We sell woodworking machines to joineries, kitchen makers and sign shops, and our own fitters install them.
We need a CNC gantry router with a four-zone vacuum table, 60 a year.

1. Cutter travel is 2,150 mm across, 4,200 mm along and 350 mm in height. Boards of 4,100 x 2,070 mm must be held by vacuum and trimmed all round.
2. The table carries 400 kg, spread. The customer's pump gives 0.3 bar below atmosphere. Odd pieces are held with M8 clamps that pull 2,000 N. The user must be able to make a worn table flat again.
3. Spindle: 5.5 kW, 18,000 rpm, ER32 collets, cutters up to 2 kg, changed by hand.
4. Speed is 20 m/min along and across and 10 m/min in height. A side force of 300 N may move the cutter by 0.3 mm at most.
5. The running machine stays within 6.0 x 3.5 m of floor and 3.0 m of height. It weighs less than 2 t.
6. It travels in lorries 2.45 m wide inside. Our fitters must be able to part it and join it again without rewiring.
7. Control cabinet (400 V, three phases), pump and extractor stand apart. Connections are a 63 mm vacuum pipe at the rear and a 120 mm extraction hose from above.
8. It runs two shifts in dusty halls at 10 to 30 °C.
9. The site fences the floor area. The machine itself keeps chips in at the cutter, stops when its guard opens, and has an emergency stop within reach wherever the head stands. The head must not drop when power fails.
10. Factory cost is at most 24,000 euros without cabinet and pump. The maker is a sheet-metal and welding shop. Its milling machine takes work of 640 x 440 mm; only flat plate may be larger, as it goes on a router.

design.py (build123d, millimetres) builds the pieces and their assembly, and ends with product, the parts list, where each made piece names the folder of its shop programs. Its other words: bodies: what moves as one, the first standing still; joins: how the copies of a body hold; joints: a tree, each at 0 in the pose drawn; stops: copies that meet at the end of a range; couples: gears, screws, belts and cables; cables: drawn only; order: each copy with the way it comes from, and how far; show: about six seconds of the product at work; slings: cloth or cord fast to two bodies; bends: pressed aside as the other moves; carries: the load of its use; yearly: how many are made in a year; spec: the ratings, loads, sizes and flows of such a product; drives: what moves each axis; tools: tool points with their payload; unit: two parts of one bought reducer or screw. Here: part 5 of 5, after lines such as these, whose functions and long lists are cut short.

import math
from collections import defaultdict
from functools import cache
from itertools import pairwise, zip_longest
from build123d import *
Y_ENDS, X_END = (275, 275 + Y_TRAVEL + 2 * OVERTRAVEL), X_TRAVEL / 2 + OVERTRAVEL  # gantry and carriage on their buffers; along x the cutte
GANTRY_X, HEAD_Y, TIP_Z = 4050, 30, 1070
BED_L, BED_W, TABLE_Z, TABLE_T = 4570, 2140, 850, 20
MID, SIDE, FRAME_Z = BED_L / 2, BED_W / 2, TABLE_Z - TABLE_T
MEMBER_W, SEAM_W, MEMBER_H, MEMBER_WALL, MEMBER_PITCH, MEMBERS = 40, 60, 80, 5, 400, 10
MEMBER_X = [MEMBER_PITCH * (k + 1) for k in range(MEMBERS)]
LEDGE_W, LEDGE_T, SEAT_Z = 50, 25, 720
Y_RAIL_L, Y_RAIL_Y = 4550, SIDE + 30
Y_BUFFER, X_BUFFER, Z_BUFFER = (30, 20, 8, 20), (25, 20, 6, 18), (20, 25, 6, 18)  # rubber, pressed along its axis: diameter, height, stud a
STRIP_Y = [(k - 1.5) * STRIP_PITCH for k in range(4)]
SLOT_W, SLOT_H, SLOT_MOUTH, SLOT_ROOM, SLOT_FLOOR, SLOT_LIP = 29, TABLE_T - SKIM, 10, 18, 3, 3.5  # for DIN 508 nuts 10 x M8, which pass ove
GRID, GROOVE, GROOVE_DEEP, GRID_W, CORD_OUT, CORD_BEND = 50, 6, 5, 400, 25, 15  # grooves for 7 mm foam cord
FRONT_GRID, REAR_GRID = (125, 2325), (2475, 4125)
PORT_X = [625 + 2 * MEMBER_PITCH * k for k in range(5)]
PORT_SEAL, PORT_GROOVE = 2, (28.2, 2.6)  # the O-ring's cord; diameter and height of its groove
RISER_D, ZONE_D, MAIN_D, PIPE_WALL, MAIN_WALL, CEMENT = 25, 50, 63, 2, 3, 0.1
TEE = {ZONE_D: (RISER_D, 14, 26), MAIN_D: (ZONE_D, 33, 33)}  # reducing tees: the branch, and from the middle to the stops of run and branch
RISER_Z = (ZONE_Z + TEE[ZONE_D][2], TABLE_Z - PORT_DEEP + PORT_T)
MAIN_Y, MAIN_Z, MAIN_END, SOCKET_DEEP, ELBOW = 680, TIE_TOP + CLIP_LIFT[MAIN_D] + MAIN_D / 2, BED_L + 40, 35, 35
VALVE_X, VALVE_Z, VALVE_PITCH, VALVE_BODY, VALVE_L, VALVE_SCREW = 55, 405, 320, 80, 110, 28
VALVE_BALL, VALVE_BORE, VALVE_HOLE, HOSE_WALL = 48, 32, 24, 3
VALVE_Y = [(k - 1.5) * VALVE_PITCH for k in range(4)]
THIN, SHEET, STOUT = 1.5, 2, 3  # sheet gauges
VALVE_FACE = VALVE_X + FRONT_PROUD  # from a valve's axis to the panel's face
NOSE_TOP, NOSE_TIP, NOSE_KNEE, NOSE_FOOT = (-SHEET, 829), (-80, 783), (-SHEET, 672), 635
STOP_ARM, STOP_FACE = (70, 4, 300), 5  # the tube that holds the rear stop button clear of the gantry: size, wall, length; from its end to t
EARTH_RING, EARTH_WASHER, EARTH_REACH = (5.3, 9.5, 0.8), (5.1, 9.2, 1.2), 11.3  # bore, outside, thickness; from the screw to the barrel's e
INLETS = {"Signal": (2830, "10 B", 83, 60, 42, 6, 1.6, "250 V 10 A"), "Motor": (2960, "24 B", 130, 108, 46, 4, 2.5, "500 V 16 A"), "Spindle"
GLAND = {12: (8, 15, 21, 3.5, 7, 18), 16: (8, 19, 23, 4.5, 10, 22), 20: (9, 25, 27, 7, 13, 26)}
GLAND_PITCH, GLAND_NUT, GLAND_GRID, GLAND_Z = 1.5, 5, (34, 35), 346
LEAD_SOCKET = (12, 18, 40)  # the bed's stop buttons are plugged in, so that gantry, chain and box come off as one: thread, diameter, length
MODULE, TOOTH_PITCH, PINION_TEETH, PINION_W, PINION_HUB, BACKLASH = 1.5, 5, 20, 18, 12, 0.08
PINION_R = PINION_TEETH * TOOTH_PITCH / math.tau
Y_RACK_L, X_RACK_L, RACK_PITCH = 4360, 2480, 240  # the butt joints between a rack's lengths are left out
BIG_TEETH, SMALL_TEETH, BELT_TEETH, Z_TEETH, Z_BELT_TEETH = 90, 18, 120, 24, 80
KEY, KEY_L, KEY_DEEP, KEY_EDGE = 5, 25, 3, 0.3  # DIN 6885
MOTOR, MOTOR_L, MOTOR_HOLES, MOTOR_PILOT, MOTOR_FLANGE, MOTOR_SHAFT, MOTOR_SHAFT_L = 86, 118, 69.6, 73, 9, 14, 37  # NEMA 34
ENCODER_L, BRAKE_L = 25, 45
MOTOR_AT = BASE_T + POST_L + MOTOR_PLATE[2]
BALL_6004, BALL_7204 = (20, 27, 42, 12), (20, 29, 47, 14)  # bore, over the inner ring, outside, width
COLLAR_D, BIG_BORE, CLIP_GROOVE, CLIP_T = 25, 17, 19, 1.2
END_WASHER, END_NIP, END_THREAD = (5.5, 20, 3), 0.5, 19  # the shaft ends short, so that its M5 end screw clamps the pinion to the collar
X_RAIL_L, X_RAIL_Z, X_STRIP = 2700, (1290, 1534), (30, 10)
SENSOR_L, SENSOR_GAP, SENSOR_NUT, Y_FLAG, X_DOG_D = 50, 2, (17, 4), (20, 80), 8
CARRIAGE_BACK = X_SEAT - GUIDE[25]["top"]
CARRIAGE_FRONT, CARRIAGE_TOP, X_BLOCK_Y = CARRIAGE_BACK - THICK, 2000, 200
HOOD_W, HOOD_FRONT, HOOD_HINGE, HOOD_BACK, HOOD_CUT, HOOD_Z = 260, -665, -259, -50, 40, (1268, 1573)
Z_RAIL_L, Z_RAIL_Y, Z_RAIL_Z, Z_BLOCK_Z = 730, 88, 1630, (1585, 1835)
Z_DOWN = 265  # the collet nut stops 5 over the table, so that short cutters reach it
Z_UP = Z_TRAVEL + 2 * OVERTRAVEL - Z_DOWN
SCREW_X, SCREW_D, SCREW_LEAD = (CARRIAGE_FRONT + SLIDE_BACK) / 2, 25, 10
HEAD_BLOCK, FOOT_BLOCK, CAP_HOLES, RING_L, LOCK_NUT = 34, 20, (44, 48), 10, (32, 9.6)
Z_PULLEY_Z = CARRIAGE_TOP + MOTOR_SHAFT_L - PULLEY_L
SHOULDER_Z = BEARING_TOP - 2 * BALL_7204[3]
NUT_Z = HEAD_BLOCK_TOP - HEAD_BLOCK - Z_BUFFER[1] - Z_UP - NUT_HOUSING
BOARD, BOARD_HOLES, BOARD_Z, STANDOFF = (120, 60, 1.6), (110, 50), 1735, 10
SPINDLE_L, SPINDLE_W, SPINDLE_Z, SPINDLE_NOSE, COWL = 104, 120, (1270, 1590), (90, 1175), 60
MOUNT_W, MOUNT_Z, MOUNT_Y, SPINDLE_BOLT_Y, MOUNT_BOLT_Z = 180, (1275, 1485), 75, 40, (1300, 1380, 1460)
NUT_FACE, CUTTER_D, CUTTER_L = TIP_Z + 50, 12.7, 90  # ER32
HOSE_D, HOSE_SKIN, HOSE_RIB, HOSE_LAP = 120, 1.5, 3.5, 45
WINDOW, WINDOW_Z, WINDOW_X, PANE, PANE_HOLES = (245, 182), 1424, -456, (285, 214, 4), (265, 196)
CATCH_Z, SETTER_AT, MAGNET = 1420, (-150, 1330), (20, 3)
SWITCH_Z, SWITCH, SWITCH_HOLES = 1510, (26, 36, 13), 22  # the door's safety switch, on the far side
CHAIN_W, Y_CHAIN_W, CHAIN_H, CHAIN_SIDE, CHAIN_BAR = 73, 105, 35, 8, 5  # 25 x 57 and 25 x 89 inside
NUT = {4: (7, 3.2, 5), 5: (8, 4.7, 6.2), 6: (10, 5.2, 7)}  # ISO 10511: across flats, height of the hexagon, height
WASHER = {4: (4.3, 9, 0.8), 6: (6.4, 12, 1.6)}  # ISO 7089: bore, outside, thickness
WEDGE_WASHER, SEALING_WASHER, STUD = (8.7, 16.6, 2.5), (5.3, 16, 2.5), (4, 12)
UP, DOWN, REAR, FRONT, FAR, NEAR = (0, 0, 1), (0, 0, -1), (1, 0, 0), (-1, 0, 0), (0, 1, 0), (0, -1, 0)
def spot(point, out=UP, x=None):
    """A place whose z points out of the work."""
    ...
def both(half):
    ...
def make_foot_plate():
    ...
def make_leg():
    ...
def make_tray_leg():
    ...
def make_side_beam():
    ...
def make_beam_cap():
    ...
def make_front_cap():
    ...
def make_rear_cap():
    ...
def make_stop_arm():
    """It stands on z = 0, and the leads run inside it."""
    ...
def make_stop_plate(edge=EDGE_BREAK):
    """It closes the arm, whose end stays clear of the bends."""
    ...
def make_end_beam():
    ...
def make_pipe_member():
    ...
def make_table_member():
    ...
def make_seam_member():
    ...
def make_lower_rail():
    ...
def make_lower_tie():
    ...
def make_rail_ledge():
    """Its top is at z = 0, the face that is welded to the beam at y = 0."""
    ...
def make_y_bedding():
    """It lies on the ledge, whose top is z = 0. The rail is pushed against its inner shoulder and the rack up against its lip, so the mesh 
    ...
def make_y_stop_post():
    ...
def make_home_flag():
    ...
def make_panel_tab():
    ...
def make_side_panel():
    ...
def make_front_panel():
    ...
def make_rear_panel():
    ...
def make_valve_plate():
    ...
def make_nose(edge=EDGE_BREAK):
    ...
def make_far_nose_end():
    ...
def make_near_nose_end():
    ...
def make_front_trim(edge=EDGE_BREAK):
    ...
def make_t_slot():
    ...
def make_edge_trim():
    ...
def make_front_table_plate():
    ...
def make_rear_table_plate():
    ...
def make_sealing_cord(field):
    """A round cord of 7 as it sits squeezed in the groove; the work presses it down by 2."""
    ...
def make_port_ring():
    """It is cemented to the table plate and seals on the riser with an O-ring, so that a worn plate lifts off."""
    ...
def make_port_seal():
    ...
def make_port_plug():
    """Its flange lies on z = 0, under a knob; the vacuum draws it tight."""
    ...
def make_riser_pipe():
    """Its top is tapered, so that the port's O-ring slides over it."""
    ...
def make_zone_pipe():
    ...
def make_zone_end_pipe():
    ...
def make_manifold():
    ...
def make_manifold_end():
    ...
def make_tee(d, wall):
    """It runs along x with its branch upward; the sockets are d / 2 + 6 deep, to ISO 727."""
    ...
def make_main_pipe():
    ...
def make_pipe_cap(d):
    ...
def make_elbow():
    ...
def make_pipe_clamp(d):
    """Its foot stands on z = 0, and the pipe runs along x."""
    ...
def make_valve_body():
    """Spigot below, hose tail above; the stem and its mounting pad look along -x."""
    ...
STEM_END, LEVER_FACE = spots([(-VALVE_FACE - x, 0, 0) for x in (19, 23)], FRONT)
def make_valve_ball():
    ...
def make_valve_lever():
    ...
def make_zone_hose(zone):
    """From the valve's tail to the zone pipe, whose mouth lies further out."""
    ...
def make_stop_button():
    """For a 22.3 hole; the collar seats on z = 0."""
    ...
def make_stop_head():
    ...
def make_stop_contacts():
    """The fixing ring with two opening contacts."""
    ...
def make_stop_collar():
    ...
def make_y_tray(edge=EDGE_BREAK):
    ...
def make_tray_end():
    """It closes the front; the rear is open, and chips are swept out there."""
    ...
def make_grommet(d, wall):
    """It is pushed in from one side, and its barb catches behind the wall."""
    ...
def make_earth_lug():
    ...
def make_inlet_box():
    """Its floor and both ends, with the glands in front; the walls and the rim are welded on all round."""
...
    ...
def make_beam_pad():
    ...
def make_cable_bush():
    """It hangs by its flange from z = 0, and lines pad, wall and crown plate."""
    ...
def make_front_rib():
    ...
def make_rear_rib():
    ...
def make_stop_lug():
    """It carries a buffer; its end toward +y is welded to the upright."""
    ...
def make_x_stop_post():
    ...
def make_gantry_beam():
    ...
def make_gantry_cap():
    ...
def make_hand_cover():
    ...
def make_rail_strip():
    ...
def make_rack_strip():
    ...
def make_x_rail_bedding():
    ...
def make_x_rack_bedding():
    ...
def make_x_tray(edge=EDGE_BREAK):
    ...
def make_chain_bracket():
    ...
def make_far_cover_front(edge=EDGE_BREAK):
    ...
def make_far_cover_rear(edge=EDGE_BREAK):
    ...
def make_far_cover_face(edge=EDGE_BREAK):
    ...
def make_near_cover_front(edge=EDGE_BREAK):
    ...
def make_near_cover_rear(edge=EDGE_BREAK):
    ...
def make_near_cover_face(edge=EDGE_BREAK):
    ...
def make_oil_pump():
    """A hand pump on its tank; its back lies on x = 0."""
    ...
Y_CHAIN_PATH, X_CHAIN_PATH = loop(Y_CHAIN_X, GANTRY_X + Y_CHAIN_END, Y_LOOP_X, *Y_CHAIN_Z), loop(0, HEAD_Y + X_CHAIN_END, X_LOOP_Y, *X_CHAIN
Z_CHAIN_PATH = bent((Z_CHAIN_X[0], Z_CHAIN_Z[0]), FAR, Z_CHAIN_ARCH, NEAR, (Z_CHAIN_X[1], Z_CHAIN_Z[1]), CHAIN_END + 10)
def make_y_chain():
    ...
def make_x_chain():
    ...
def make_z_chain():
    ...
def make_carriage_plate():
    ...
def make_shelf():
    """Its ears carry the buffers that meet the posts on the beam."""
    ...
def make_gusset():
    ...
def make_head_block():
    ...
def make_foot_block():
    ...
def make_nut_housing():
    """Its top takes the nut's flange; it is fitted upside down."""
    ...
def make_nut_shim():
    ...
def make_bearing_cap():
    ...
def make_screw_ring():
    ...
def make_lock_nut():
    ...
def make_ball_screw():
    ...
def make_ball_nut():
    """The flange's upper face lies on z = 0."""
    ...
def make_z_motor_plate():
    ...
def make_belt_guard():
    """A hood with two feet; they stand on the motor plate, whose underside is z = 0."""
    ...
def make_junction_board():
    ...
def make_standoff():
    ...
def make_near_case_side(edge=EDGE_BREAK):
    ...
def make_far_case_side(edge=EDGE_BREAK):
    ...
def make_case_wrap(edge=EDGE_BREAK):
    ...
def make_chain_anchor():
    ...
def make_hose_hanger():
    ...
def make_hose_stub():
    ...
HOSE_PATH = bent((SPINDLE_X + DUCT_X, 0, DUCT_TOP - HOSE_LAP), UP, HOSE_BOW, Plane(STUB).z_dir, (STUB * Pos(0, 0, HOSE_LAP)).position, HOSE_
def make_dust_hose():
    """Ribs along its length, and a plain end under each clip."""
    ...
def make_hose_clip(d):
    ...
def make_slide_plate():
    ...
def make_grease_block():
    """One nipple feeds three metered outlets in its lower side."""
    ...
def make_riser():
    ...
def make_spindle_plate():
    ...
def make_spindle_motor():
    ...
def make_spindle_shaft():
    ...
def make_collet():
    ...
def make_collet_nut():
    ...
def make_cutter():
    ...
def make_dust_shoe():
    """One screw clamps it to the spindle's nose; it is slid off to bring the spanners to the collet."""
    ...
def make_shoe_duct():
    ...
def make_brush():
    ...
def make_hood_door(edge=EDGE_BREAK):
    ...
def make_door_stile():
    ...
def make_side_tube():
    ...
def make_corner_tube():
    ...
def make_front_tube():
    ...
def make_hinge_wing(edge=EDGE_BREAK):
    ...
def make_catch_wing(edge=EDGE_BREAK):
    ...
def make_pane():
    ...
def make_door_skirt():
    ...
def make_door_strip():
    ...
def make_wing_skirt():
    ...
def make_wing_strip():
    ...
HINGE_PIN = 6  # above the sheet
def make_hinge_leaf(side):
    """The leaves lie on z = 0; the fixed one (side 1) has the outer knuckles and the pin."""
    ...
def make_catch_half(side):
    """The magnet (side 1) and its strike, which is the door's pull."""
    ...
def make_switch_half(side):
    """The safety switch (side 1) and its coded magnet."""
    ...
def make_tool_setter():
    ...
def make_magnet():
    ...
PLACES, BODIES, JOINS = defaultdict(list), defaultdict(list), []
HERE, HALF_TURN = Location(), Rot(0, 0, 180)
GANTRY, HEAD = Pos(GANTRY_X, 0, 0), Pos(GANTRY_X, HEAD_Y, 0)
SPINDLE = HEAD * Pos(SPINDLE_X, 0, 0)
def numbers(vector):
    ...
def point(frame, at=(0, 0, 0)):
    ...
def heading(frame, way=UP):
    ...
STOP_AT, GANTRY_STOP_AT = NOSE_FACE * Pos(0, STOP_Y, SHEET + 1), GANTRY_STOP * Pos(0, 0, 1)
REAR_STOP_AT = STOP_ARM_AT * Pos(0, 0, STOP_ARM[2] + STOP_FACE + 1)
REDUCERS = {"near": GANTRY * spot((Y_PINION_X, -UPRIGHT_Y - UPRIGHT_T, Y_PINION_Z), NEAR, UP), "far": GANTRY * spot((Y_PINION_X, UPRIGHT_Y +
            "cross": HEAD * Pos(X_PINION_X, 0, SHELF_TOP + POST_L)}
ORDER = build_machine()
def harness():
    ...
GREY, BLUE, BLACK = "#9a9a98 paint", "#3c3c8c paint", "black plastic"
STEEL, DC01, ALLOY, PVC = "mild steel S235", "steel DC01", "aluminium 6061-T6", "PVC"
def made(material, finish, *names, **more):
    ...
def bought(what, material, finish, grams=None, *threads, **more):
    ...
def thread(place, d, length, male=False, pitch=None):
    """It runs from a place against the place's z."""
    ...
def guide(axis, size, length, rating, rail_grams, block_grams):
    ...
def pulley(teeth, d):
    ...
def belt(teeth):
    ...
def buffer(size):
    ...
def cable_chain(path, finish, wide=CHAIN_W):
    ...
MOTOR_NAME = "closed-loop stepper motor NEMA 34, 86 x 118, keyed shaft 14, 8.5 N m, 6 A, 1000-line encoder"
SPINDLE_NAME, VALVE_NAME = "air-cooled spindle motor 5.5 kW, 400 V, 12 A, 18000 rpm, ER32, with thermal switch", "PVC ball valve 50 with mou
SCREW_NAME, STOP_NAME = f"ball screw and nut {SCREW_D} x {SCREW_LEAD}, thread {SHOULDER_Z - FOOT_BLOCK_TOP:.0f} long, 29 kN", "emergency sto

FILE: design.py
PIECES = {
    **made(STEEL, GREY, "Foot plate", "Leg", "Tray leg", "Lower rail", "Lower tie", "Side beam", "End beam", "Pipe member", "Table member", "Seam member", "Front cap", "Beam cap", "Rear cap", "Stop arm", "Rail ledge",
           "Panel tab", "Side plate", "Sole plate", "Stop lug", "Front rib", "Rear rib", "Crown plate", "Gantry beam", "Beam pad", "Gantry cap", "Rail strip", "Rack strip", "Home flag", "X stop post"),
    **made(DC01, BLUE, "Side panel", "Front panel", "Rear panel", "Nose", "Near nose end", "Far nose end", "Stop plate", "Y tray", "Tray end", "X tray", "Chain bracket", "Near cover face", "Near cover front",
           "Near cover rear", "Far cover face", "Far cover front", "Far cover rear", "Case wrap", "Near case side", "Far case side", "Hose hanger", "Chain anchor", "Hood door"),
    **made(DC01, GREY, "Inlet box", "Inlet wall", "Box wall", "Box lid", "Hand cover"),
    **made(STEEL, GREY, "Box rim"),
    **made("rubber EPDM", "black rubber", "Box gasket"),
    **made(DC01, "steel", "Nut shim"),
    **made(STEEL, BLUE, "Hose stub", "Hinge wing", "Catch wing", "Door stile", "Side tube", "Corner tube", "Front tube"),
    **made(DC01, "#c8c8cc paint", "Valve plate"),
    **made(DC01, "zinc steel", "Door strip", "Wing strip", "Belt guard"),
    **made(STEEL, "blackened steel", "Reducer base", "Motor plate", "Z motor plate", "Bearing cap"),
    **made("steel C45", "blackened steel", "Bearing sleeve"),
    **made("steel C45", "zinc steel", "Y stop post"),
    **made("alloy steel 42CrMo4", "blackened steel", "Pinion shaft"),  # bar that comes quenched and tempered
    **made("free-cutting steel 11SMnPb30", "blackened steel", "Post", "Screw ring"),
    **made(ALLOY, "aluminium", "Carriage plate", "Shelf", "Gusset", "Head block", "Foot block", "Nut housing", "Slide plate", "Riser", "Spindle plate", "T slot"),
    **made("aluminium 6063-T6", "aluminium", "Edge trim"),
    **made("aluminium 5052-H32", "aluminium", "Front trim"),
    **made(PVC, "#666666 plastic", "Front table plate", "Rear table plate", "Zone pipe", "Zone end pipe", "Manifold", "Manifold end", "Main pipe", "Riser pipe", "Cable bush"),
    **made(PVC, "#a0a0a0 plastic", "Port ring"),
    **made("PC", "clear green", "Pane"),
    **made("silicone", "clear", "Door skirt", "Wing skirt", flexible=True),
    **made("PA12", "#c4ccc8 plastic", "Dust shoe", "Shoe duct"),
    **made("FR4", "green plastic", "Junction board"),
    **{name: {"bought": f"{'ISO4762' if name.startswith('Cap') else 'ISO7380'} {name.split()[-1]}"} for name in PLACES if " screw M" in name},
    "Set screw": {"bought": "ISO4026 M4x5"},
    **{f"Nut M{d}": {"bought": f"ISO10511 M{d}"} for d in NUT},
    **{f"Washer M{d}": {"bought": f"ISO7089 M{d}"} for d in WASHER},
    "Wedge washer": bought("wedge-locking washer pair M8, {} x {} x {}".format(*WEDGE_WASHER), "spring steel", "zinc steel"),
    "Sealing washer": bought("sealing washer {} x {} x {}, steel with a bonded EPDM face".format(*SEALING_WASHER), STEEL, "zinc steel"),
    "End washer": bought("shaft end washer {} x {} x {}".format(*END_WASHER), "steel C45", "blackened steel"),
    # Only the resin is bought: the seats are cast in place, and the master that shapes them is left out
    **{f"{seat} bedding": bought(f"steel-filled epoxy casting resin for machine beddings, {grams} g", "resin", "grey plastic", grams) for seat, grams in (("Y", 2600), ("X rail", 620), ("X rack", 600))},
    "Stud": {"bought": "STUD M{}x{}".format(*STUD)},
    "Port seal": {"bought": f"ORING {RISER_D}x{PORT_SEAL}"},
    "Dowel": {"bought": "ISO2338 8x40"},
    "Key": bought(f"parallel key DIN6885 A {KEY} x {KEY} x {KEY_L}, steel C45", "steel C45", "steel"),
    "Circlip": bought("shaft circlip DIN 471 20 x 1.2, groove 19 x 1.3", "spring steel", "blackened steel", flexible=True),
    **{f"{ring} ring 6004": {"bought": "BEARING 6004"} for ring in ("Inner", "Outer")},
    **{f"{ring} ring 7204": bought("angular-contact ball bearing 7204 B, 20 x 47 x 14, sealed, universally matched for a preloaded back-to-back pair", "bearing steel 100Cr6", "steel", 55) for ring in ("Inner", "Outer")},
    "Lock nut": bought("slotted lock nut GUK M20 x 1 with a nylon ring", "steel C45", "blackened steel", None, thread(Pos(0, 0, LOCK_NUT[1]), 20, LOCK_NUT[1], pitch=1)),
    **guide("Y", 25, Y_RAIL_L, 26.5, 3.21, 510), **guide("X", 25, X_RAIL_L, 26.5, 3.21, 510), **guide("Z", 20, Z_RAIL_L, 17.8, 2.21, 300),
    **{f"{axis} rack": bought(f"helical rack, module {MODULE}, hardened, {length} long", "steel C45", "blackened steel") for axis, length in (("Y", Y_RACK_L), ("X", X_RACK_L))},
    "Pinion": bought(f"helical pinion, module {MODULE}, {PINION_TEETH} teeth, hardened, keyed bore {MOTOR_SHAFT}", "steel C45", "blackened steel", None, thread(spot((13.5, 0, PINION_W / 2 + 4), REAR), 4, 4.2)),
    "Ball screw": bought(SCREW_NAME, "bearing steel 100Cr6", "steel", None, thread(Pos(0, 0, Z_PULLEY_Z), 20, 16, True, 1)),
    "Ball nut": bought(SCREW_NAME, "bearing steel 100Cr6", "steel", 572),
    "Big pulley": pulley(BIG_TEETH, BIG_BORE), "Small pulley": pulley(SMALL_TEETH, MOTOR_SHAFT), "Z pulley": pulley(Z_TEETH, MOTOR_SHAFT),
    "Reducer belt": belt(BELT_TEETH), "Z belt": belt(Z_BELT_TEETH),
    "Motor": bought(MOTOR_NAME, "steel C45", "black paint", 3900), "Motor shaft": bought(MOTOR_NAME, "steel C45", "steel"),
    "Brake motor": bought(MOTOR_NAME + ", 24 V spring brake 4 N m", "steel C45", "black paint", 5000), "Brake motor shaft": bought(MOTOR_NAME + ", 24 V spring brake 4 N m", "steel C45", "steel"),
    "Y buffer": buffer(Y_BUFFER), "X buffer": buffer(X_BUFFER), "Z buffer": buffer(Z_BUFFER),
    "Spindle motor": bought(SPINDLE_NAME, ALLOY, "aluminium", 13000, *[thread(spot((SPINDLE_L / 2, y, z), REAR), 8, 17) for y in both(SPINDLE_BOLT_Y) for z in MOUNT_BOLT_Z]),
    "Spindle shaft": bought(SPINDLE_NAME, "alloy steel 42CrMo4", "steel", 3000, thread(Pos(0, 0, NUT_FACE + 32), 40, 20, True, 1.5)),
    "Collet": bought("ER32 spring collet, the clamp for a 1/2 inch shank", "spring steel", "steel"),
    "Collet nut": bought("collet nut ER32, M40 x 1.5", "alloy steel 42CrMo4", "blackened steel", None, thread(Pos(0, 0, NUT_FACE + 25), 40, 15, pitch=1.5)),
    "Cutter": bought("carbide router cutter 1/2 inch, two flutes", "tool steel O1", "steel"),
    "Brush": bought("strip brush, 80 high", "PA6", "#b09878 plastic", 150),
    "Dust hose": bought(f"extraction hose {HOSE_D}, polyurethane on a wire helix, compressible to a third, {HOSE_PATH.length:.0f} long", "TPU", "#dfe2ee plastic", 1050, flexible=True),
    **{name: bought(f"worm-drive hose clip {d}", "stainless steel 304", "steel", flexible=True) for name, d in (("Hose clip", HOSE_D), ("Zone hose clip", ZONE_D))},
    **{f"Zone {k + 1} hose": bought(f"polyurethane suction hose {ZONE_D}, cut for zone {k + 1}", "TPU", "grey plastic", flexible=True) for k in range(len(STRIP_Y))},
    "Zone clamp": bought(f"pipe clip {ZONE_D}", "PP", BLACK), "Main clamp": bought(f"pipe clip {MAIN_D}", "PP", BLACK),
    "Zone cap": bought(f"PVC end cap {ZONE_D}", PVC, "grey plastic"), "Manifold cap": bought(f"PVC end cap {MAIN_D}", PVC, "grey plastic"), "Elbow": bought(f"PVC elbow {MAIN_D}", PVC, "grey plastic"),
    **{name: bought(f"PVC reducing tee {d} x {TEE[d][0]} x {d}, cement sockets", PVC, "grey plastic") for name, d in (("Zone tee", ZONE_D), ("Main tee", MAIN_D))},
    "Port plug": bought(f"rubber plug for a vacuum port of {RISER_D - 2 * PIPE_WALL}", "rubber", "#a0a0a0 plastic"),
    "Valve body": bought(VALVE_NAME, PVC, "grey plastic", None, *[thread(spot((THIN - VALVE_FACE, 0, z), FRONT), 5, 15) for z in both(VALVE_SCREW)]),
    "Valve ball": bought(VALVE_NAME, PVC, "grey plastic", None, thread(STEM_END, 4, 10)), "Valve lever": bought("valve lever for a 10 square", "ABS", "#3c3c8c plastic"),
    **{f"{end} sealing cord": bought(f"foam sealing cord {GROOVE + 1}, {end.lower()} plate's length", "foam", "#555555 plastic") for end in ("Front", "Rear")},
    "Stop button": bought(STOP_NAME, "PA6", BLACK, 25, thread(HERE, 22, 13, True, 1)), "Stop head": bought(STOP_NAME, "PA6", "red plastic", 15),
    "Stop contacts": bought("fixing ring M22 with contact block, 2 NC, 24 V", "PA6", BLACK, 30, thread(Pos(0, 0, -2 * SHEET - 1), 22, 11, pitch=1)),
    "Stop collar": bought("emergency stop collar 60", "ABS", "yellow plastic"),
    **{f"{name} inlet": bought(f"keyed panel connector, housing {size[1]}, male insert with {size[4]} pins and earth, {size[7]}, IP65", "aluminium A380", "grey paint", 2 * size[2]) for name, size in INLETS.items()},
    **{f"Gland M{d}": bought(f"nylon cable gland with seal and strain relief, M{d} x {GLAND_PITCH}, for {size[3]} to {size[4]} mm, IP68", "PA6", BLACK, None, thread(HERE, d, size[0], True, GLAND_PITCH)) for d, size in GLAND.items()},
    **{f"Gland nut M{d}": bought(f"gland lock nut M{d} x {GLAND_PITCH}, nylon", "PA6", BLACK, None, thread(Pos(0, 0, GLAND_NUT), d, GLAND_NUT, pitch=GLAND_PITCH)) for d in GLAND},
    "Lead socket": bought("keyed round panel socket M12 with its plug, 4 poles, 24 V, IP67", "brass C360", "nickel", 30, thread(HERE, LEAD_SOCKET[0], GLAND[LEAD_SOCKET[0]][0], True, GLAND_PITCH)),
    "Door switch": bought("coded magnetic safety switch {} x {} x {}, two contacts, 24 V, closed within 8 mm".format(*SWITCH), "PA6", "yellow plastic", 35),
    "Switch magnet": bought("coded actuator for a magnetic safety switch", "PA6", "yellow plastic", 20),
    "Grease block": bought("grease distributor with a nipple and three metered outlets", ALLOY, "#e4e4e4 paint"),
    **{name: bought("push-in rubber grommet for a {} mm hole, {} mm panel".format(*name.split()[1].split("x")), "rubber", "black rubber", flexible=True) for name in PLACES if name.startswith("Grommet")},
    "Earth lug": bought("crimp ring terminal M5, 1.5-2.5 mm2", "copper, tinned", "tin", 0.8),
    "Earth washer": bought("spring lock washer M5, DIN 127 B, 5.1 x 9.2 x 1.2", "spring steel", "zinc steel"),
    "Home sensor": bought("inductive sensor M12, 24 V PNP, 4 mm", "brass C360", "nickel", 30, thread(Pos(0, 0, SENSOR_L - 8), 12, SENSOR_L - 9, True, 1)),
    "Sensor nut": bought("sensor lock nut M12 x 1", "brass C360", "nickel", None, thread(Pos(0, 0, SENSOR_NUT[1]), 12, SENSOR_NUT[1], pitch=1)),
    "Tool setter": bought("tool height sensor 24 V", "stainless steel 420", "steel", 180),
    "Magnet": {"bought": "MAGNET {}x{}".format(*MAGNET)},
    "Standoff": bought(f"hexagon spacer M3 x {STANDOFF}, male and female", "brass C360", "brass", None, thread(HERE, 3, 6, True), thread(Pos(0, 0, STANDOFF), 3, 7)),
    "Oil pump": bought("hand oil pump, 0.35 l, with four metered outlets", "PC", "#d8d2b8 plastic", 700),
    "Y chain": cable_chain(Y_CHAIN_PATH, BLACK, Y_CHAIN_W), "X chain": cable_chain(X_CHAIN_PATH, BLACK), "Z chain": cable_chain(Z_CHAIN_PATH, "white plastic"),
    **{f"{leaf} leaf": bought("hinge 50 x 48 with a stop at 90 degrees", "zinc", "black paint") for leaf in ("Fixed", "Moving")},
    "Door magnet": bought("magnetic catch, 50 N", "PA6", BLACK), "Door pull": bought("strike with pull for a magnetic catch", DC01, "black paint"),
}


def joint(name, kind, base, moves, frame, at, axis, *ends, **more):
    return {"name": name, "type": kind, "on": base, "moves": moves, "at": point(frame, at), "axis": numbers(axis), **({"range": list(ends)} if ends else {}), **more}


Y_RANGE = [end - GANTRY_X for end in Y_ENDS]
X_RANGE = [end - HEAD_Y for end in both(X_END)]
PINION_TURN = 360 / (PINION_TEETH * TOOTH_PITCH)  # degrees a mm
MOTOR_RATED, MOTOR_PEAK = 3.9, 8.3  # N m of a motor, less the belt's loss, at 1000 rpm and at rest
RACK_GAIN, SCREW_GAIN = 1000 * BIG_TEETH / SMALL_TEETH / PINION_R, 0.9 * 1000 * math.tau / SCREW_LEAD  # N for each N m


def copies(name, piece):
    return [place * piece for place in PLACES[name]]


if __name__ == "__main__":
    assembly = Compound(children=[
        *copies("Foot plate", make_foot_plate()),  # Foot plate
        *copies("Leg", make_leg()),  # Leg
        *copies("Tray leg", make_tray_leg()),  # Tray leg
        *copies("Lower rail", make_lower_rail()),  # Lower rail
        *copies("Lower tie", make_lower_tie()),  # Lower tie
        *copies("Side beam", make_side_beam()),  # Side beam
        *copies("End beam", make_end_beam()),  # End beam
        *copies("Pipe member", make_pipe_member()),  # Pipe member
        *copies("Table member", make_table_member()),  # Table member
        *copies("Seam member", make_seam_member()),  # Seam member
        *copies("Front cap", make_front_cap()),  # Front cap
        *copies("Beam cap", make_beam_cap()),  # Beam cap
        *copies("Rear cap", make_rear_cap()),  # Rear cap
        *copies("Stop arm", make_stop_arm()),  # Stop arm
        *copies("Rail ledge", make_rail_ledge()),  # Rail ledge
        *copies("Home flag", make_home_flag()),  # Home flag
        *copies("Panel tab", make_panel_tab()),  # Panel tab
        *copies("Grommet 20x5", make_grommet(20, 5)),  # Grommet 20x5
        *copies("Grommet 20x4", make_grommet(20, 4)),  # Grommet 20x4
        *copies("Y bedding", make_y_bedding()),  # Y bedding
        *copies("Y rail", make_rail(25, Y_RAIL_L)),  # Y rail
        *copies("Cap screw M6x25", make_cap_screw(6, 25)),  # Cap screw M6x25
        *copies("Y rack", make_rack(Y_RACK_L)),  # Y rack
        *copies("Y stop post", make_y_stop_post()),  # Y stop post
        *copies("Cap screw M12x60", make_cap_screw(12, 60)),  # Cap screw M12x60
        *copies("Zone end pipe", make_zone_end_pipe()),  # Zone end pipe
        *copies("Zone tee", make_tee(ZONE_D, PIPE_WALL)),  # Zone tee
        *copies("Zone pipe", make_zone_pipe()),  # Zone pipe
        *copies("Zone clamp", make_pipe_clamp(ZONE_D)),  # Zone clamp
        *copies("Zone cap", make_pipe_cap(ZONE_D)),  # Zone cap
        *copies("Button screw M4x10", make_button_screw(4, 10)),  # Button screw M4x10
        *copies("Manifold", make_manifold()),  # Manifold
        *copies("Manifold cap", make_pipe_cap(MAIN_D)),  # Manifold cap
        *copies("Manifold end", make_manifold_end()),  # Manifold end
        *copies("Main tee", make_tee(MAIN_D, MAIN_WALL)),  # Main tee
        *copies("Valve body", make_valve_body()),  # Valve body
        *copies("Valve ball", make_valve_ball()),  # Valve ball
        *copies("Elbow", make_elbow()),  # Elbow
        *copies("Main pipe", make_main_pipe()),  # Main pipe
        *copies("Main clamp", make_pipe_clamp(MAIN_D)),  # Main clamp
        *copies("Zone 1 hose", make_zone_hose(0)),  # Zone 1 hose
        *copies("Zone hose clip", make_hose_clip(ZONE_D + 2 * HOSE_WALL)),  # Zone hose clip
        *copies("Zone 2 hose", make_zone_hose(1)),  # Zone 2 hose
        *copies("Zone 3 hose", make_zone_hose(2)),  # Zone 3 hose
        *copies("Zone 4 hose", make_zone_hose(3)),  # Zone 4 hose
        *copies("T slot", make_t_slot()),  # T slot
        *copies("Edge trim", make_edge_trim()),  # Edge trim
        *copies("Button screw M5x8", make_button_screw(5, 8)),  # Button screw M5x8
        *copies("Front table plate", make_front_table_plate()),  # Front table plate
        *copies("Rear table plate", make_rear_table_plate()),  # Rear table plate
        *copies("Sealing washer", make_washer(*SEALING_WASHER)),  # Sealing washer
        *copies("Cap screw M5x20", make_cap_screw(5, 20)),  # Cap screw M5x20
        *copies("Riser pipe", make_riser_pipe()),  # Riser pipe
        *copies("Port seal", make_port_seal()),  # Port seal

        *copies("Port ring", make_port_ring()),  # Port ring
        *copies("Port plug", make_port_plug()),  # Port plug
        *copies("Front sealing cord", make_sealing_cord(FRONT_GRID)),  # Front sealing cord
        *copies("Rear sealing cord", make_sealing_cord(REAR_GRID)),  # Rear sealing cord
        *copies("Side panel", make_side_panel()),  # Side panel
        *copies("Button screw M5x10", make_button_screw(5, 10)),  # Button screw M5x10
        *copies("Front panel", make_front_panel()),  # Front panel
        *copies("Rear panel", make_rear_panel()),  # Rear panel
        *copies("Valve plate", make_valve_plate()),  # Valve plate
        *copies("Button screw M5x16", make_button_screw(5, 16)),  # Button screw M5x16
        *copies("Valve lever", make_valve_lever()),  # Valve lever
        *copies("Button screw M4x12", make_button_screw(4, 12)),  # Button screw M4x12
        *copies("Nose", make_nose()),  # Nose
        *copies("Near nose end", make_near_nose_end()),  # Near nose end
        *copies("Far nose end", make_far_nose_end()),  # Far nose end
        *copies("Front trim", make_front_trim()),  # Front trim
        *copies("Stop plate", make_stop_plate()),  # Stop plate
        *copies("Nut M4", make_nut(4)),  # Nut M4
        *copies("Stop collar", make_stop_collar()),  # Stop collar
        *copies("Stop button", make_stop_button()),  # Stop button
        *copies("Stop head", make_stop_head()),  # Stop head
        *copies("Stop contacts", make_stop_contacts()),  # Stop contacts
        *copies("Y tray", make_y_tray()),  # Y tray
        *copies("Tray end", make_tray_end()),  # Tray end
        *copies("Button screw M4x8", make_button_screw(4, 8)),  # Button screw M4x8
        *copies("Earth lug", make_earth_lug()),  # Earth lug
        *copies("Earth washer", make_washer(*EARTH_WASHER)),  # Earth washer
        *copies("Button screw M5x12", make_button_screw(5, 12)),  # Button screw M5x12
        *copies("Nut M5", make_nut(5)),  # Nut M5
        *copies("Inlet box", make_inlet_box()),  # Inlet box
        *copies("Inlet wall", make_inlet_wall()),  # Inlet wall
        *copies("Box wall", make_box_wall()),  # Box wall
        *copies("Box rim", make_box_rim()),  # Box rim
        *copies("Box gasket", make_box_gasket()),  # Box gasket
        *copies("Box lid", make_box_lid()),  # Box lid
        *copies("Signal inlet", make_inlet("Signal")),  # Signal inlet
        *copies("Motor inlet", make_inlet("Motor")),  # Motor inlet
        *copies("Spindle inlet", make_inlet("Spindle")),  # Spindle inlet
        *copies("Gland M12", make_gland(12)),  # Gland M12
        *copies("Gland M16", make_gland(16)),  # Gland M16
        *copies("Gland M20", make_gland(20)),  # Gland M20
        *copies("Gland nut M12", make_gland_nut(12)),  # Gland nut M12
        *copies("Gland nut M16", make_gland_nut(16)),  # Gland nut M16
        *copies("Gland nut M20", make_gland_nut(20)),  # Gland nut M20
        *copies("Lead socket", make_lead_socket()),  # Lead socket
        *copies("Y block", make_block(25)),  # Y block
        *copies("Side plate", make_side_plate()),  # Side plate
        *copies("Sole plate", make_sole_plate()),  # Sole plate
        *copies("Stop lug", make_stop_lug()),  # Stop lug
        *copies("Front rib", make_front_rib()),  # Front rib
        *copies("Rear rib", make_rear_rib()),  # Rear rib
        *copies("Crown plate", make_crown_plate()),  # Crown plate
        *copies("Y buffer", make_buffer(*Y_BUFFER)),  # Y buffer
        *copies("Cap screw M6x20", make_cap_screw(6, 20)),  # Cap screw M6x20
        *copies("Chain bracket", make_chain_bracket()),  # Chain bracket
        *copies("Home sensor", make_sensor()),  # Home sensor
        *copies("Sensor nut", make_sensor_nut()),  # Sensor nut
        *copies("Gantry beam", make_gantry_beam()),  # Gantry beam
        *copies("Beam pad", make_beam_pad()),  # Beam pad
        *copies("Gantry cap", make_gantry_cap()),  # Gantry cap
        *copies("Rail strip", make_rail_strip()),  # Rail strip
        *copies("Rack strip", make_rack_strip()),  # Rack strip
        *copies("X rail bedding", make_x_rail_bedding()),  # X rail bedding
        *copies("X rack bedding", make_x_rack_bedding()),  # X rack bedding
        *copies("X stop post", make_x_stop_post()),  # X stop post
        *copies("Grommet 50x6", make_grommet(50, 6)),  # Grommet 50x6
        *copies("Grommet 25x6", make_grommet(25, 6)),  # Grommet 25x6
        *copies("X rail", make_rail(25, X_RAIL_L)),  # X rail
        *copies("X rack", make_rack(X_RACK_L)),  # X rack
        *copies("Cap screw M8x12", make_cap_screw(8, 12)),  # Cap screw M8x12
        *copies("Dowel", make_dowel()),  # Dowel
        *copies("Cap screw M12x40", make_cap_screw(12, 40)),  # Cap screw M12x40
        *copies("Cable bush", make_cable_bush()),  # Cable bush
        *copies("Hand cover", make_hand_cover()),  # Hand cover
        *copies("X tray", make_x_tray()),  # X tray
        *copies("Oil pump", make_oil_pump()),  # Oil pump
        *copies("Pinion shaft", make_pinion_shaft()),  # Pinion shaft
        *copies("Outer ring 6004", make_outer_ring(BALL_6004)),  # Outer ring 6004
        *copies("Inner ring 6004", make_inner_ring(BALL_6004)),  # Inner ring 6004
        *copies("Bearing sleeve", make_bearing_sleeve()),  # Bearing sleeve
        *copies("Circlip", make_circlip()),  # Circlip
        *copies("Reducer base", make_reducer_base()),  # Reducer base
        *copies("Cap screw M6x16", make_cap_screw(6, 16)),  # Cap screw M6x16
        *copies("Key", make_key()),  # Key
        *copies("Pinion", make_pinion()),  # Pinion
        *copies("Set screw", make_set_screw(4, 5)),  # Set screw
        *copies("End washer", make_washer(*END_WASHER)),  # End washer
        *copies("Big pulley", make_pulley(BIG_TEETH, BIG_BORE, belt_layout(*REDUCER)[2])),  # Big pulley
        *copies("Post", make_post()),  # Post
        *copies("Motor plate", make_motor_plate()),  # Motor plate
        *copies("Motor", make_motor()),  # Motor
        *copies("Motor shaft", make_motor_shaft()),  # Motor shaft
        *copies("Small pulley", make_pulley(SMALL_TEETH, MOTOR_SHAFT, belt_layout(*REDUCER)[3])),  # Small pulley
        *copies("Wedge washer", make_washer(*WEDGE_WASHER)),  # Wedge washer
        *copies("Cap screw M8x60", make_cap_screw(8, 60)),  # Cap screw M8x60
        *copies("Reducer belt", make_belt(*REDUCER)),  # Reducer belt
        *copies("Cap screw M8x25", make_cap_screw(8, 25)),  # Cap screw M8x25
        *copies("X block", make_block(25)),  # X block
        *copies("Carriage plate", make_carriage_plate()),  # Carriage plate
        *copies("Shelf", make_shelf()),  # Shelf
        *copies("Gusset", make_gusset()),  # Gusset
        *copies("Cap screw M6x30", make_cap_screw(6, 30)),  # Cap screw M6x30
        *copies("Z rail", make_rail(20, Z_RAIL_L)),  # Z rail
        *copies("Z block", make_block(20)),  # Z block
        *copies("Ball screw", make_ball_screw()),  # Ball screw
        *copies("Ball nut", make_ball_nut()),  # Ball nut
        *copies("Nut housing", make_nut_housing()),  # Nut housing
        *copies("Head block", make_head_block()),  # Head block
        *copies("Outer ring 7204", make_outer_ring(BALL_7204)),  # Outer ring 7204
        *copies("Inner ring 7204", make_inner_ring(BALL_7204)),  # Inner ring 7204
        *copies("Bearing cap", make_bearing_cap()),  # Bearing cap
        *copies("Screw ring", make_screw_ring()),  # Screw ring
        *copies("Lock nut", make_lock_nut()),  # Lock nut
        *copies("Foot block", make_foot_block()),  # Foot block
        *copies("Z buffer", make_buffer(*Z_BUFFER)),  # Z buffer
        *copies("Z pulley", make_pulley(Z_TEETH, MOTOR_SHAFT, 0)),  # Z pulley
        *copies("Cap screw M8x35", make_cap_screw(8, 35)),  # Cap screw M8x35
        *copies("Riser", make_riser()),  # Riser
        *copies("Nut shim", make_nut_shim()),  # Nut shim
        *copies("Slide plate", make_slide_plate()),  # Slide plate
        *copies("Cap screw M5x60", make_cap_screw(5, 60)),  # Cap screw M5x60
        *copies("Grease block", make_grease_block()),  # Grease block
        *copies("Standoff", make_standoff()),  # Standoff
        *copies("Junction board", make_junction_board()),  # Junction board
        *copies("Button screw M3x6", make_button_screw(3, 6)),  # Button screw M3x6
        *copies("X buffer", make_buffer(*X_BUFFER)),  # X buffer
        *copies("Cap screw M8x65", make_cap_screw(8, 65)),  # Cap screw M8x65
        *copies("Z motor plate", make_z_motor_plate()),  # Z motor plate
        *copies("Brake motor", make_motor(BRAKE_L)),  # Brake motor
        *copies("Brake motor shaft", make_motor_shaft()),  # Brake motor shaft
        *copies("Z belt", make_belt(*Z_BELT)),  # Z belt
        *copies("Belt guard", make_belt_guard()),  # Belt guard
        *copies("Spindle motor", make_spindle_motor()),  # Spindle motor
        *copies("Spindle shaft", make_spindle_shaft()),  # Spindle shaft
        *copies("Spindle plate", make_spindle_plate()),  # Spindle plate
        *copies("Collet", make_collet()),  # Collet
        *copies("Collet nut", make_collet_nut()),  # Collet nut
        *copies("Cutter", make_cutter()),  # Cutter
        *copies("Dust shoe", make_dust_shoe()),  # Dust shoe
        *copies("Shoe duct", make_shoe_duct()),  # Shoe duct
        *copies("Brush", make_brush()),  # Brush
        *copies("Washer M6", make_washer(*WASHER[6])),  # Washer M6
        *copies("Cap screw M6x35", make_cap_screw(6, 35)),  # Cap screw M6x35
        *copies("Nut M6", make_nut(6)),  # Nut M6
        *copies("Near cover face", make_near_cover_face()),  # Near cover face
        *copies("Near cover front", make_near_cover_front()),  # Near cover front
        *copies("Near cover rear", make_near_cover_rear()),  # Near cover rear
        *copies("Far cover face", make_far_cover_face()),  # Far cover face
        *copies("Far cover front", make_far_cover_front()),  # Far cover front
        *copies("Far cover rear", make_far_cover_rear()),  # Far cover rear
        *copies("Case wrap", make_case_wrap()),  # Case wrap
        *copies("Near case side", make_near_case_side()),  # Near case side
        *copies("Far case side", make_far_case_side()),  # Far case side
        *copies("Hose hanger", make_hose_hanger()),  # Hose hanger
        *copies("Hose stub", make_hose_stub()),  # Hose stub
        *copies("Chain anchor", make_chain_anchor()),  # Chain anchor
        *copies("Y chain", make_y_chain()),  # Y chain
        *copies("X chain", make_x_chain()),  # X chain
        *copies("Z chain", make_z_chain()),  # Z chain
        *copies("Dust hose", make_dust_hose()),  # Dust hose
        *copies("Hose clip", make_hose_clip(HOSE_D + 2 * HOSE_SKIN)),  # Hose clip
        *copies("Hinge wing", make_hinge_wing()),  # Hinge wing
        *copies("Wing skirt", make_wing_skirt()),  # Wing skirt
        *copies("Wing strip", make_wing_strip()),  # Wing strip
        *copies("Catch wing", make_catch_wing()),  # Catch wing
        *copies("Tool setter", make_tool_setter()),  # Tool setter
        *copies("Magnet", make_magnet()),  # Magnet
        *copies("Door magnet", make_catch_half(1)),  # Door magnet
        *copies("Door switch", make_switch_half(1)),  # Door switch
        *copies("Hood door", make_hood_door()),  # Hood door
        *copies("Door stile", make_door_stile()),  # Door stile
        *copies("Side tube", make_side_tube()),  # Side tube
        *copies("Corner tube", make_corner_tube()),  # Corner tube
        *copies("Front tube", make_front_tube()),  # Front tube
        *copies("Stud", make_stud()),  # Stud
        *copies("Pane", make_pane()),  # Pane
        *copies("Washer M4", make_washer(*WASHER[4])),  # Washer M4
        *copies("Door skirt", make_door_skirt()),  # Door skirt
        *copies("Door strip", make_door_strip()),  # Door strip
        *copies("Door pull", make_catch_half(-1)),  # Door pull
        *copies("Switch magnet", make_switch_half(-1)),  # Switch magnet
        *copies("Fixed leaf", make_hinge_leaf(1)),  # Fixed leaf
        *copies("Moving leaf", make_hinge_leaf(-1)),  # Moving leaf
    ])

product = {
    "name": "CNC gantry router with vacuum table, 2150 x 4200",
    "yearly": 60,
    "pieces": PIECES,
    "bodies": dict(BODIES),
    "joins": JOINS,
    "joints": [
        joint("Y", "slide", "bed", "gantry", GANTRY, (0, -Y_RAIL_Y, SEAT_Z), REAR, *Y_RANGE),
        joint("X", "slide", "gantry", "carriage", HEAD, (CARRIAGE_BACK, 0, X_RAIL_Z[1]), FAR, *X_RANGE),
        joint("Z", "slide", "carriage", "slide", HEAD, (SCREW_X, 0, NUT_Z), UP, -Z_DOWN, Z_UP),
        joint("spindle", "hinge", "slide", "spindle", SPINDLE, (0, 0, SPINDLE_NOSE[1]), DOWN),
        *[joint(f"{key} {part}", "hinge", "carriage" if key == "cross" else "gantry", f"{key} {part}", frame, (x, 0, z), heading(frame))
          for key, frame in REDUCERS.items() for part, x, z in (("pinion", 0, 0), ("rotor", MOTOR_X, MOTOR_AT))],
        joint("screw", "hinge", "carriage", "screw", HEAD, (SCREW_X, 0, SHOULDER_Z), UP),
        joint("z rotor", "hinge", "carriage", "z rotor", HEAD, (Z_MOTOR_X, 0, CARRIAGE_TOP), UP),
        joint("door", "hinge", "carriage", "door", HEAD, (HOOD_HINGE, -HOOD_W - HINGE_PIN, WINDOW_Z), UP, 0, 90, holds_by="hand"),  # a magnet keeps it shut
        *[joint(f"valve {k + 1}", "hinge", "bed", f"valve {k + 1}", HERE, (VALVE_X, y, VALVE_Z), FRONT, 0, 90, holds_by=[f"Valve body-{k + 1}", f"Valve ball-{k + 1}"]) for k, y in enumerate(VALVE_Y)],
        *[joint(name, "slide", base, f"{name} head", frame, (0, 0, 0), heading(frame, DOWN), 0, 5, holds_by=[f"Stop button-{k}", f"Stop head-{k}"])
          for k, (name, base, frame) in enumerate((("stop", "bed", STOP_AT), ("rear stop", "bed", REAR_STOP_AT), ("near stop", "gantry", GANTRY * HALF_TURN * GANTRY_STOP_AT),
                                                   ("far stop", "gantry", GANTRY * GANTRY_STOP_AT)), 1)],
    ],
    "stops": [{"joint": name, "at": at, "between": pair} for name, at, pair in (
        ("Y", Y_RANGE[0], ["Y buffer-1", "Y stop post-1"]), ("Y", Y_RANGE[1], ["Y buffer-2", "Y stop post-2"]), ("X", X_RANGE[0], ["X buffer-1", "X stop post-1"]), ("X", X_RANGE[1], ["X buffer-2", "X stop post-2"]),
        ("Z", Z_UP, ["Nut housing-1", "Z buffer-1"]), ("Z", -Z_DOWN, ["Nut housing-1", "Z buffer-2"]), ("door", 0, ["Door pull-1", "Door magnet-1"]),
        ("door", 90, ["Moving leaf-1", "Hinge wing-1"]))],
    "couples": [
        {"follows": "near pinion", "drive": "Y", "ratio": PINION_TURN, "between": ["Pinion-1", "Y rack-1"]},
        {"follows": "far pinion", "drive": "Y", "ratio": -PINION_TURN, "between": ["Pinion-2", "Y rack-2"]},
        {"follows": "cross pinion", "drive": "X", "ratio": PINION_TURN, "between": ["Pinion-3", "X rack-1"]},
        *[{"follows": f"{key} rotor", "drive": f"{key} pinion", "between": [f"Small pulley-{k}", f"Big pulley-{k}"], "belt": f"Reducer belt-{k}"} for k, key in enumerate(REDUCERS, 1)],
        {"follows": "screw", "drive": "Z", "ratio": -360 / SCREW_LEAD, "between": ["Ball screw-1", "Ball nut-1"], "unit": True},
        {"follows": "z rotor", "drive": "screw", "between": ["Z pulley-2", "Z pulley-1"], "belt": "Z belt-1"},
    ],
    "drives": [
        {"joint": "Y", "by": ["Motor-1", "Motor shaft-1"], "rated": round(2 * MOTOR_RATED * RACK_GAIN, -2), "peak": round(2 * MOTOR_PEAK * RACK_GAIN, -2), "speed": 333},
        {"joint": "X", "by": ["Motor-3", "Motor shaft-3"], "rated": round(MOTOR_RATED * RACK_GAIN, -2), "peak": round(MOTOR_PEAK * RACK_GAIN, -2), "speed": 333},
        {"joint": "Z", "by": ["Brake motor-1", "Brake motor shaft-1"], "rated": round(MOTOR_RATED * SCREW_GAIN, -2), "peak": round(MOTOR_PEAK * SCREW_GAIN, -2), "speed": 167, "brake": True},
        {"joint": "spindle", "by": ["Spindle motor-1", "Spindle shaft-1"], "rated": 2.9, "peak": 4.3, "speed": 18000 * 6},
    ],
    "tools": [{"on": "Cutter-1", "at": point(SPINDLE, (0, 0, TIP_Z)), "payload_kg": 2}],
    "slings": [["Y chain-1", "bed", "gantry"], ["X chain-1", "gantry", "carriage"], ["Z chain-1", "carriage", "slide"], ["Dust hose-1", "carriage", "slide"]],
    "bends": [[f"Wing skirt-{k}", piece] for k, side in enumerate(("Near", "Far"), 1) for piece in (f"Side plate-{k}", f"{side} cover front-1")],  # at the ends of X
    # The cabinet (400 V, three phases, 32 A) stands apart, with the isolator, a stop button and a breaker for each rail; its three leads end in female plugs, which go onto the inlet box.
    # Earth: from the spindle inlet, a 4 mm wire to a screw of its own on each of box and tray, frame and gantry, and from the gantry on to the head.
    # 400 V, 12 A, from the inverter, spindle inlet (5 of 6 pins): the spindle and its thermal switch, by the 12 mm cable through all three chains, with its own earth core.
    # 70 V, 6 A a phase, from four closed-loop drives, and 5 V, 0.1 A, for each encoder, motor inlet (40 of 46 pins): the two Y motors, the X and the Z motor, by a 9 mm hybrid cable each.
    # 24 V, 2 A, from the control supply, signal inlet (24 of 42 pins): the 8 mm cable to the junction board, which feeds the X and Z home sensors and the tool setter (0.5 A fuse; three controller inputs,
    # whose lamps are seen with the Z cover off) and the Z brake (0.6 A, from the brake relay); each Y sensor has its own 4 mm lead and input, and stops its own motor.
    # Home is at the rear, near side, top. The Y and X sensors meet a limit target at the other end too; the controller's limit ends Z's way down.
    # 24 V, 0.1 A, from the safety relay, signal inlet: both contacts of the stop buttons, two in series on the bed and two on the gantry, by 6 mm leads, and both of the door switch, by the junction board.
    # When one opens, the inverter brakes the spindle, and the relay then cuts inverter and drives and drops the Z brake; nothing starts with the door open.
    "cables": harness(),
    "order": ORDER,
    "carries": [{"on": [f"{end} table plate-{k + 1}" for end in ("Front", "Rear") for k in range(len(STRIP_Y))], "newtons": 4000}],
    "show": [
        {"move": {"valve 2": 90, "valve 3": 90, "Y": -2600, "X": -600}, "seconds": 1.6},
        {"move": {"Z": TABLE_Z + 20 - TIP_Z, "spindle": 720}, "seconds": 0.7},
        {"move": {"X": 600, "spindle": 2160}, "seconds": 1},
        {"move": {"Y": -1200, "spindle": 3600}, "seconds": 1},
        {"move": {"X": -600, "spindle": 5040}, "seconds": 1},
        {"move": {"Z": 0, "X": 0, "Y": 0}, "seconds": 1.2},
    ],
    "spec": {"grams": 1700000, "size": [BED_L - NOSE_TIP[0] + STOP_ARM[2] + 45, None, None], "volts": 400, "watts": 7000,
             "loads": [{"on": "Cutter-1", "newtons": 300, "way": list(REAR), "at": point(SPINDLE, (0, 0, TIP_Z + 10))},
                       {"on": "T slot-2", "newtons": 2000, "way": list(UP), "at": [MEMBER_X[4] + MEMBER_PITCH / 2, 0, FRAME_Z + SLOT_H]}],  # the cut, and the pull of a hand clamp
             "flows": [{"of": "air", "bar": -0.3, "in": [PORT_X[0], STRIP_Y[1], RISER_Z[1] - 10], "out": [MAIN_END - 10, MAIN_Y, MAIN_Z],
                        "open": {"valve 2": 90}, "shut": {"valve 2": 0}, "bore": 20}]},  # one port of a zone, to the pump's hose
}
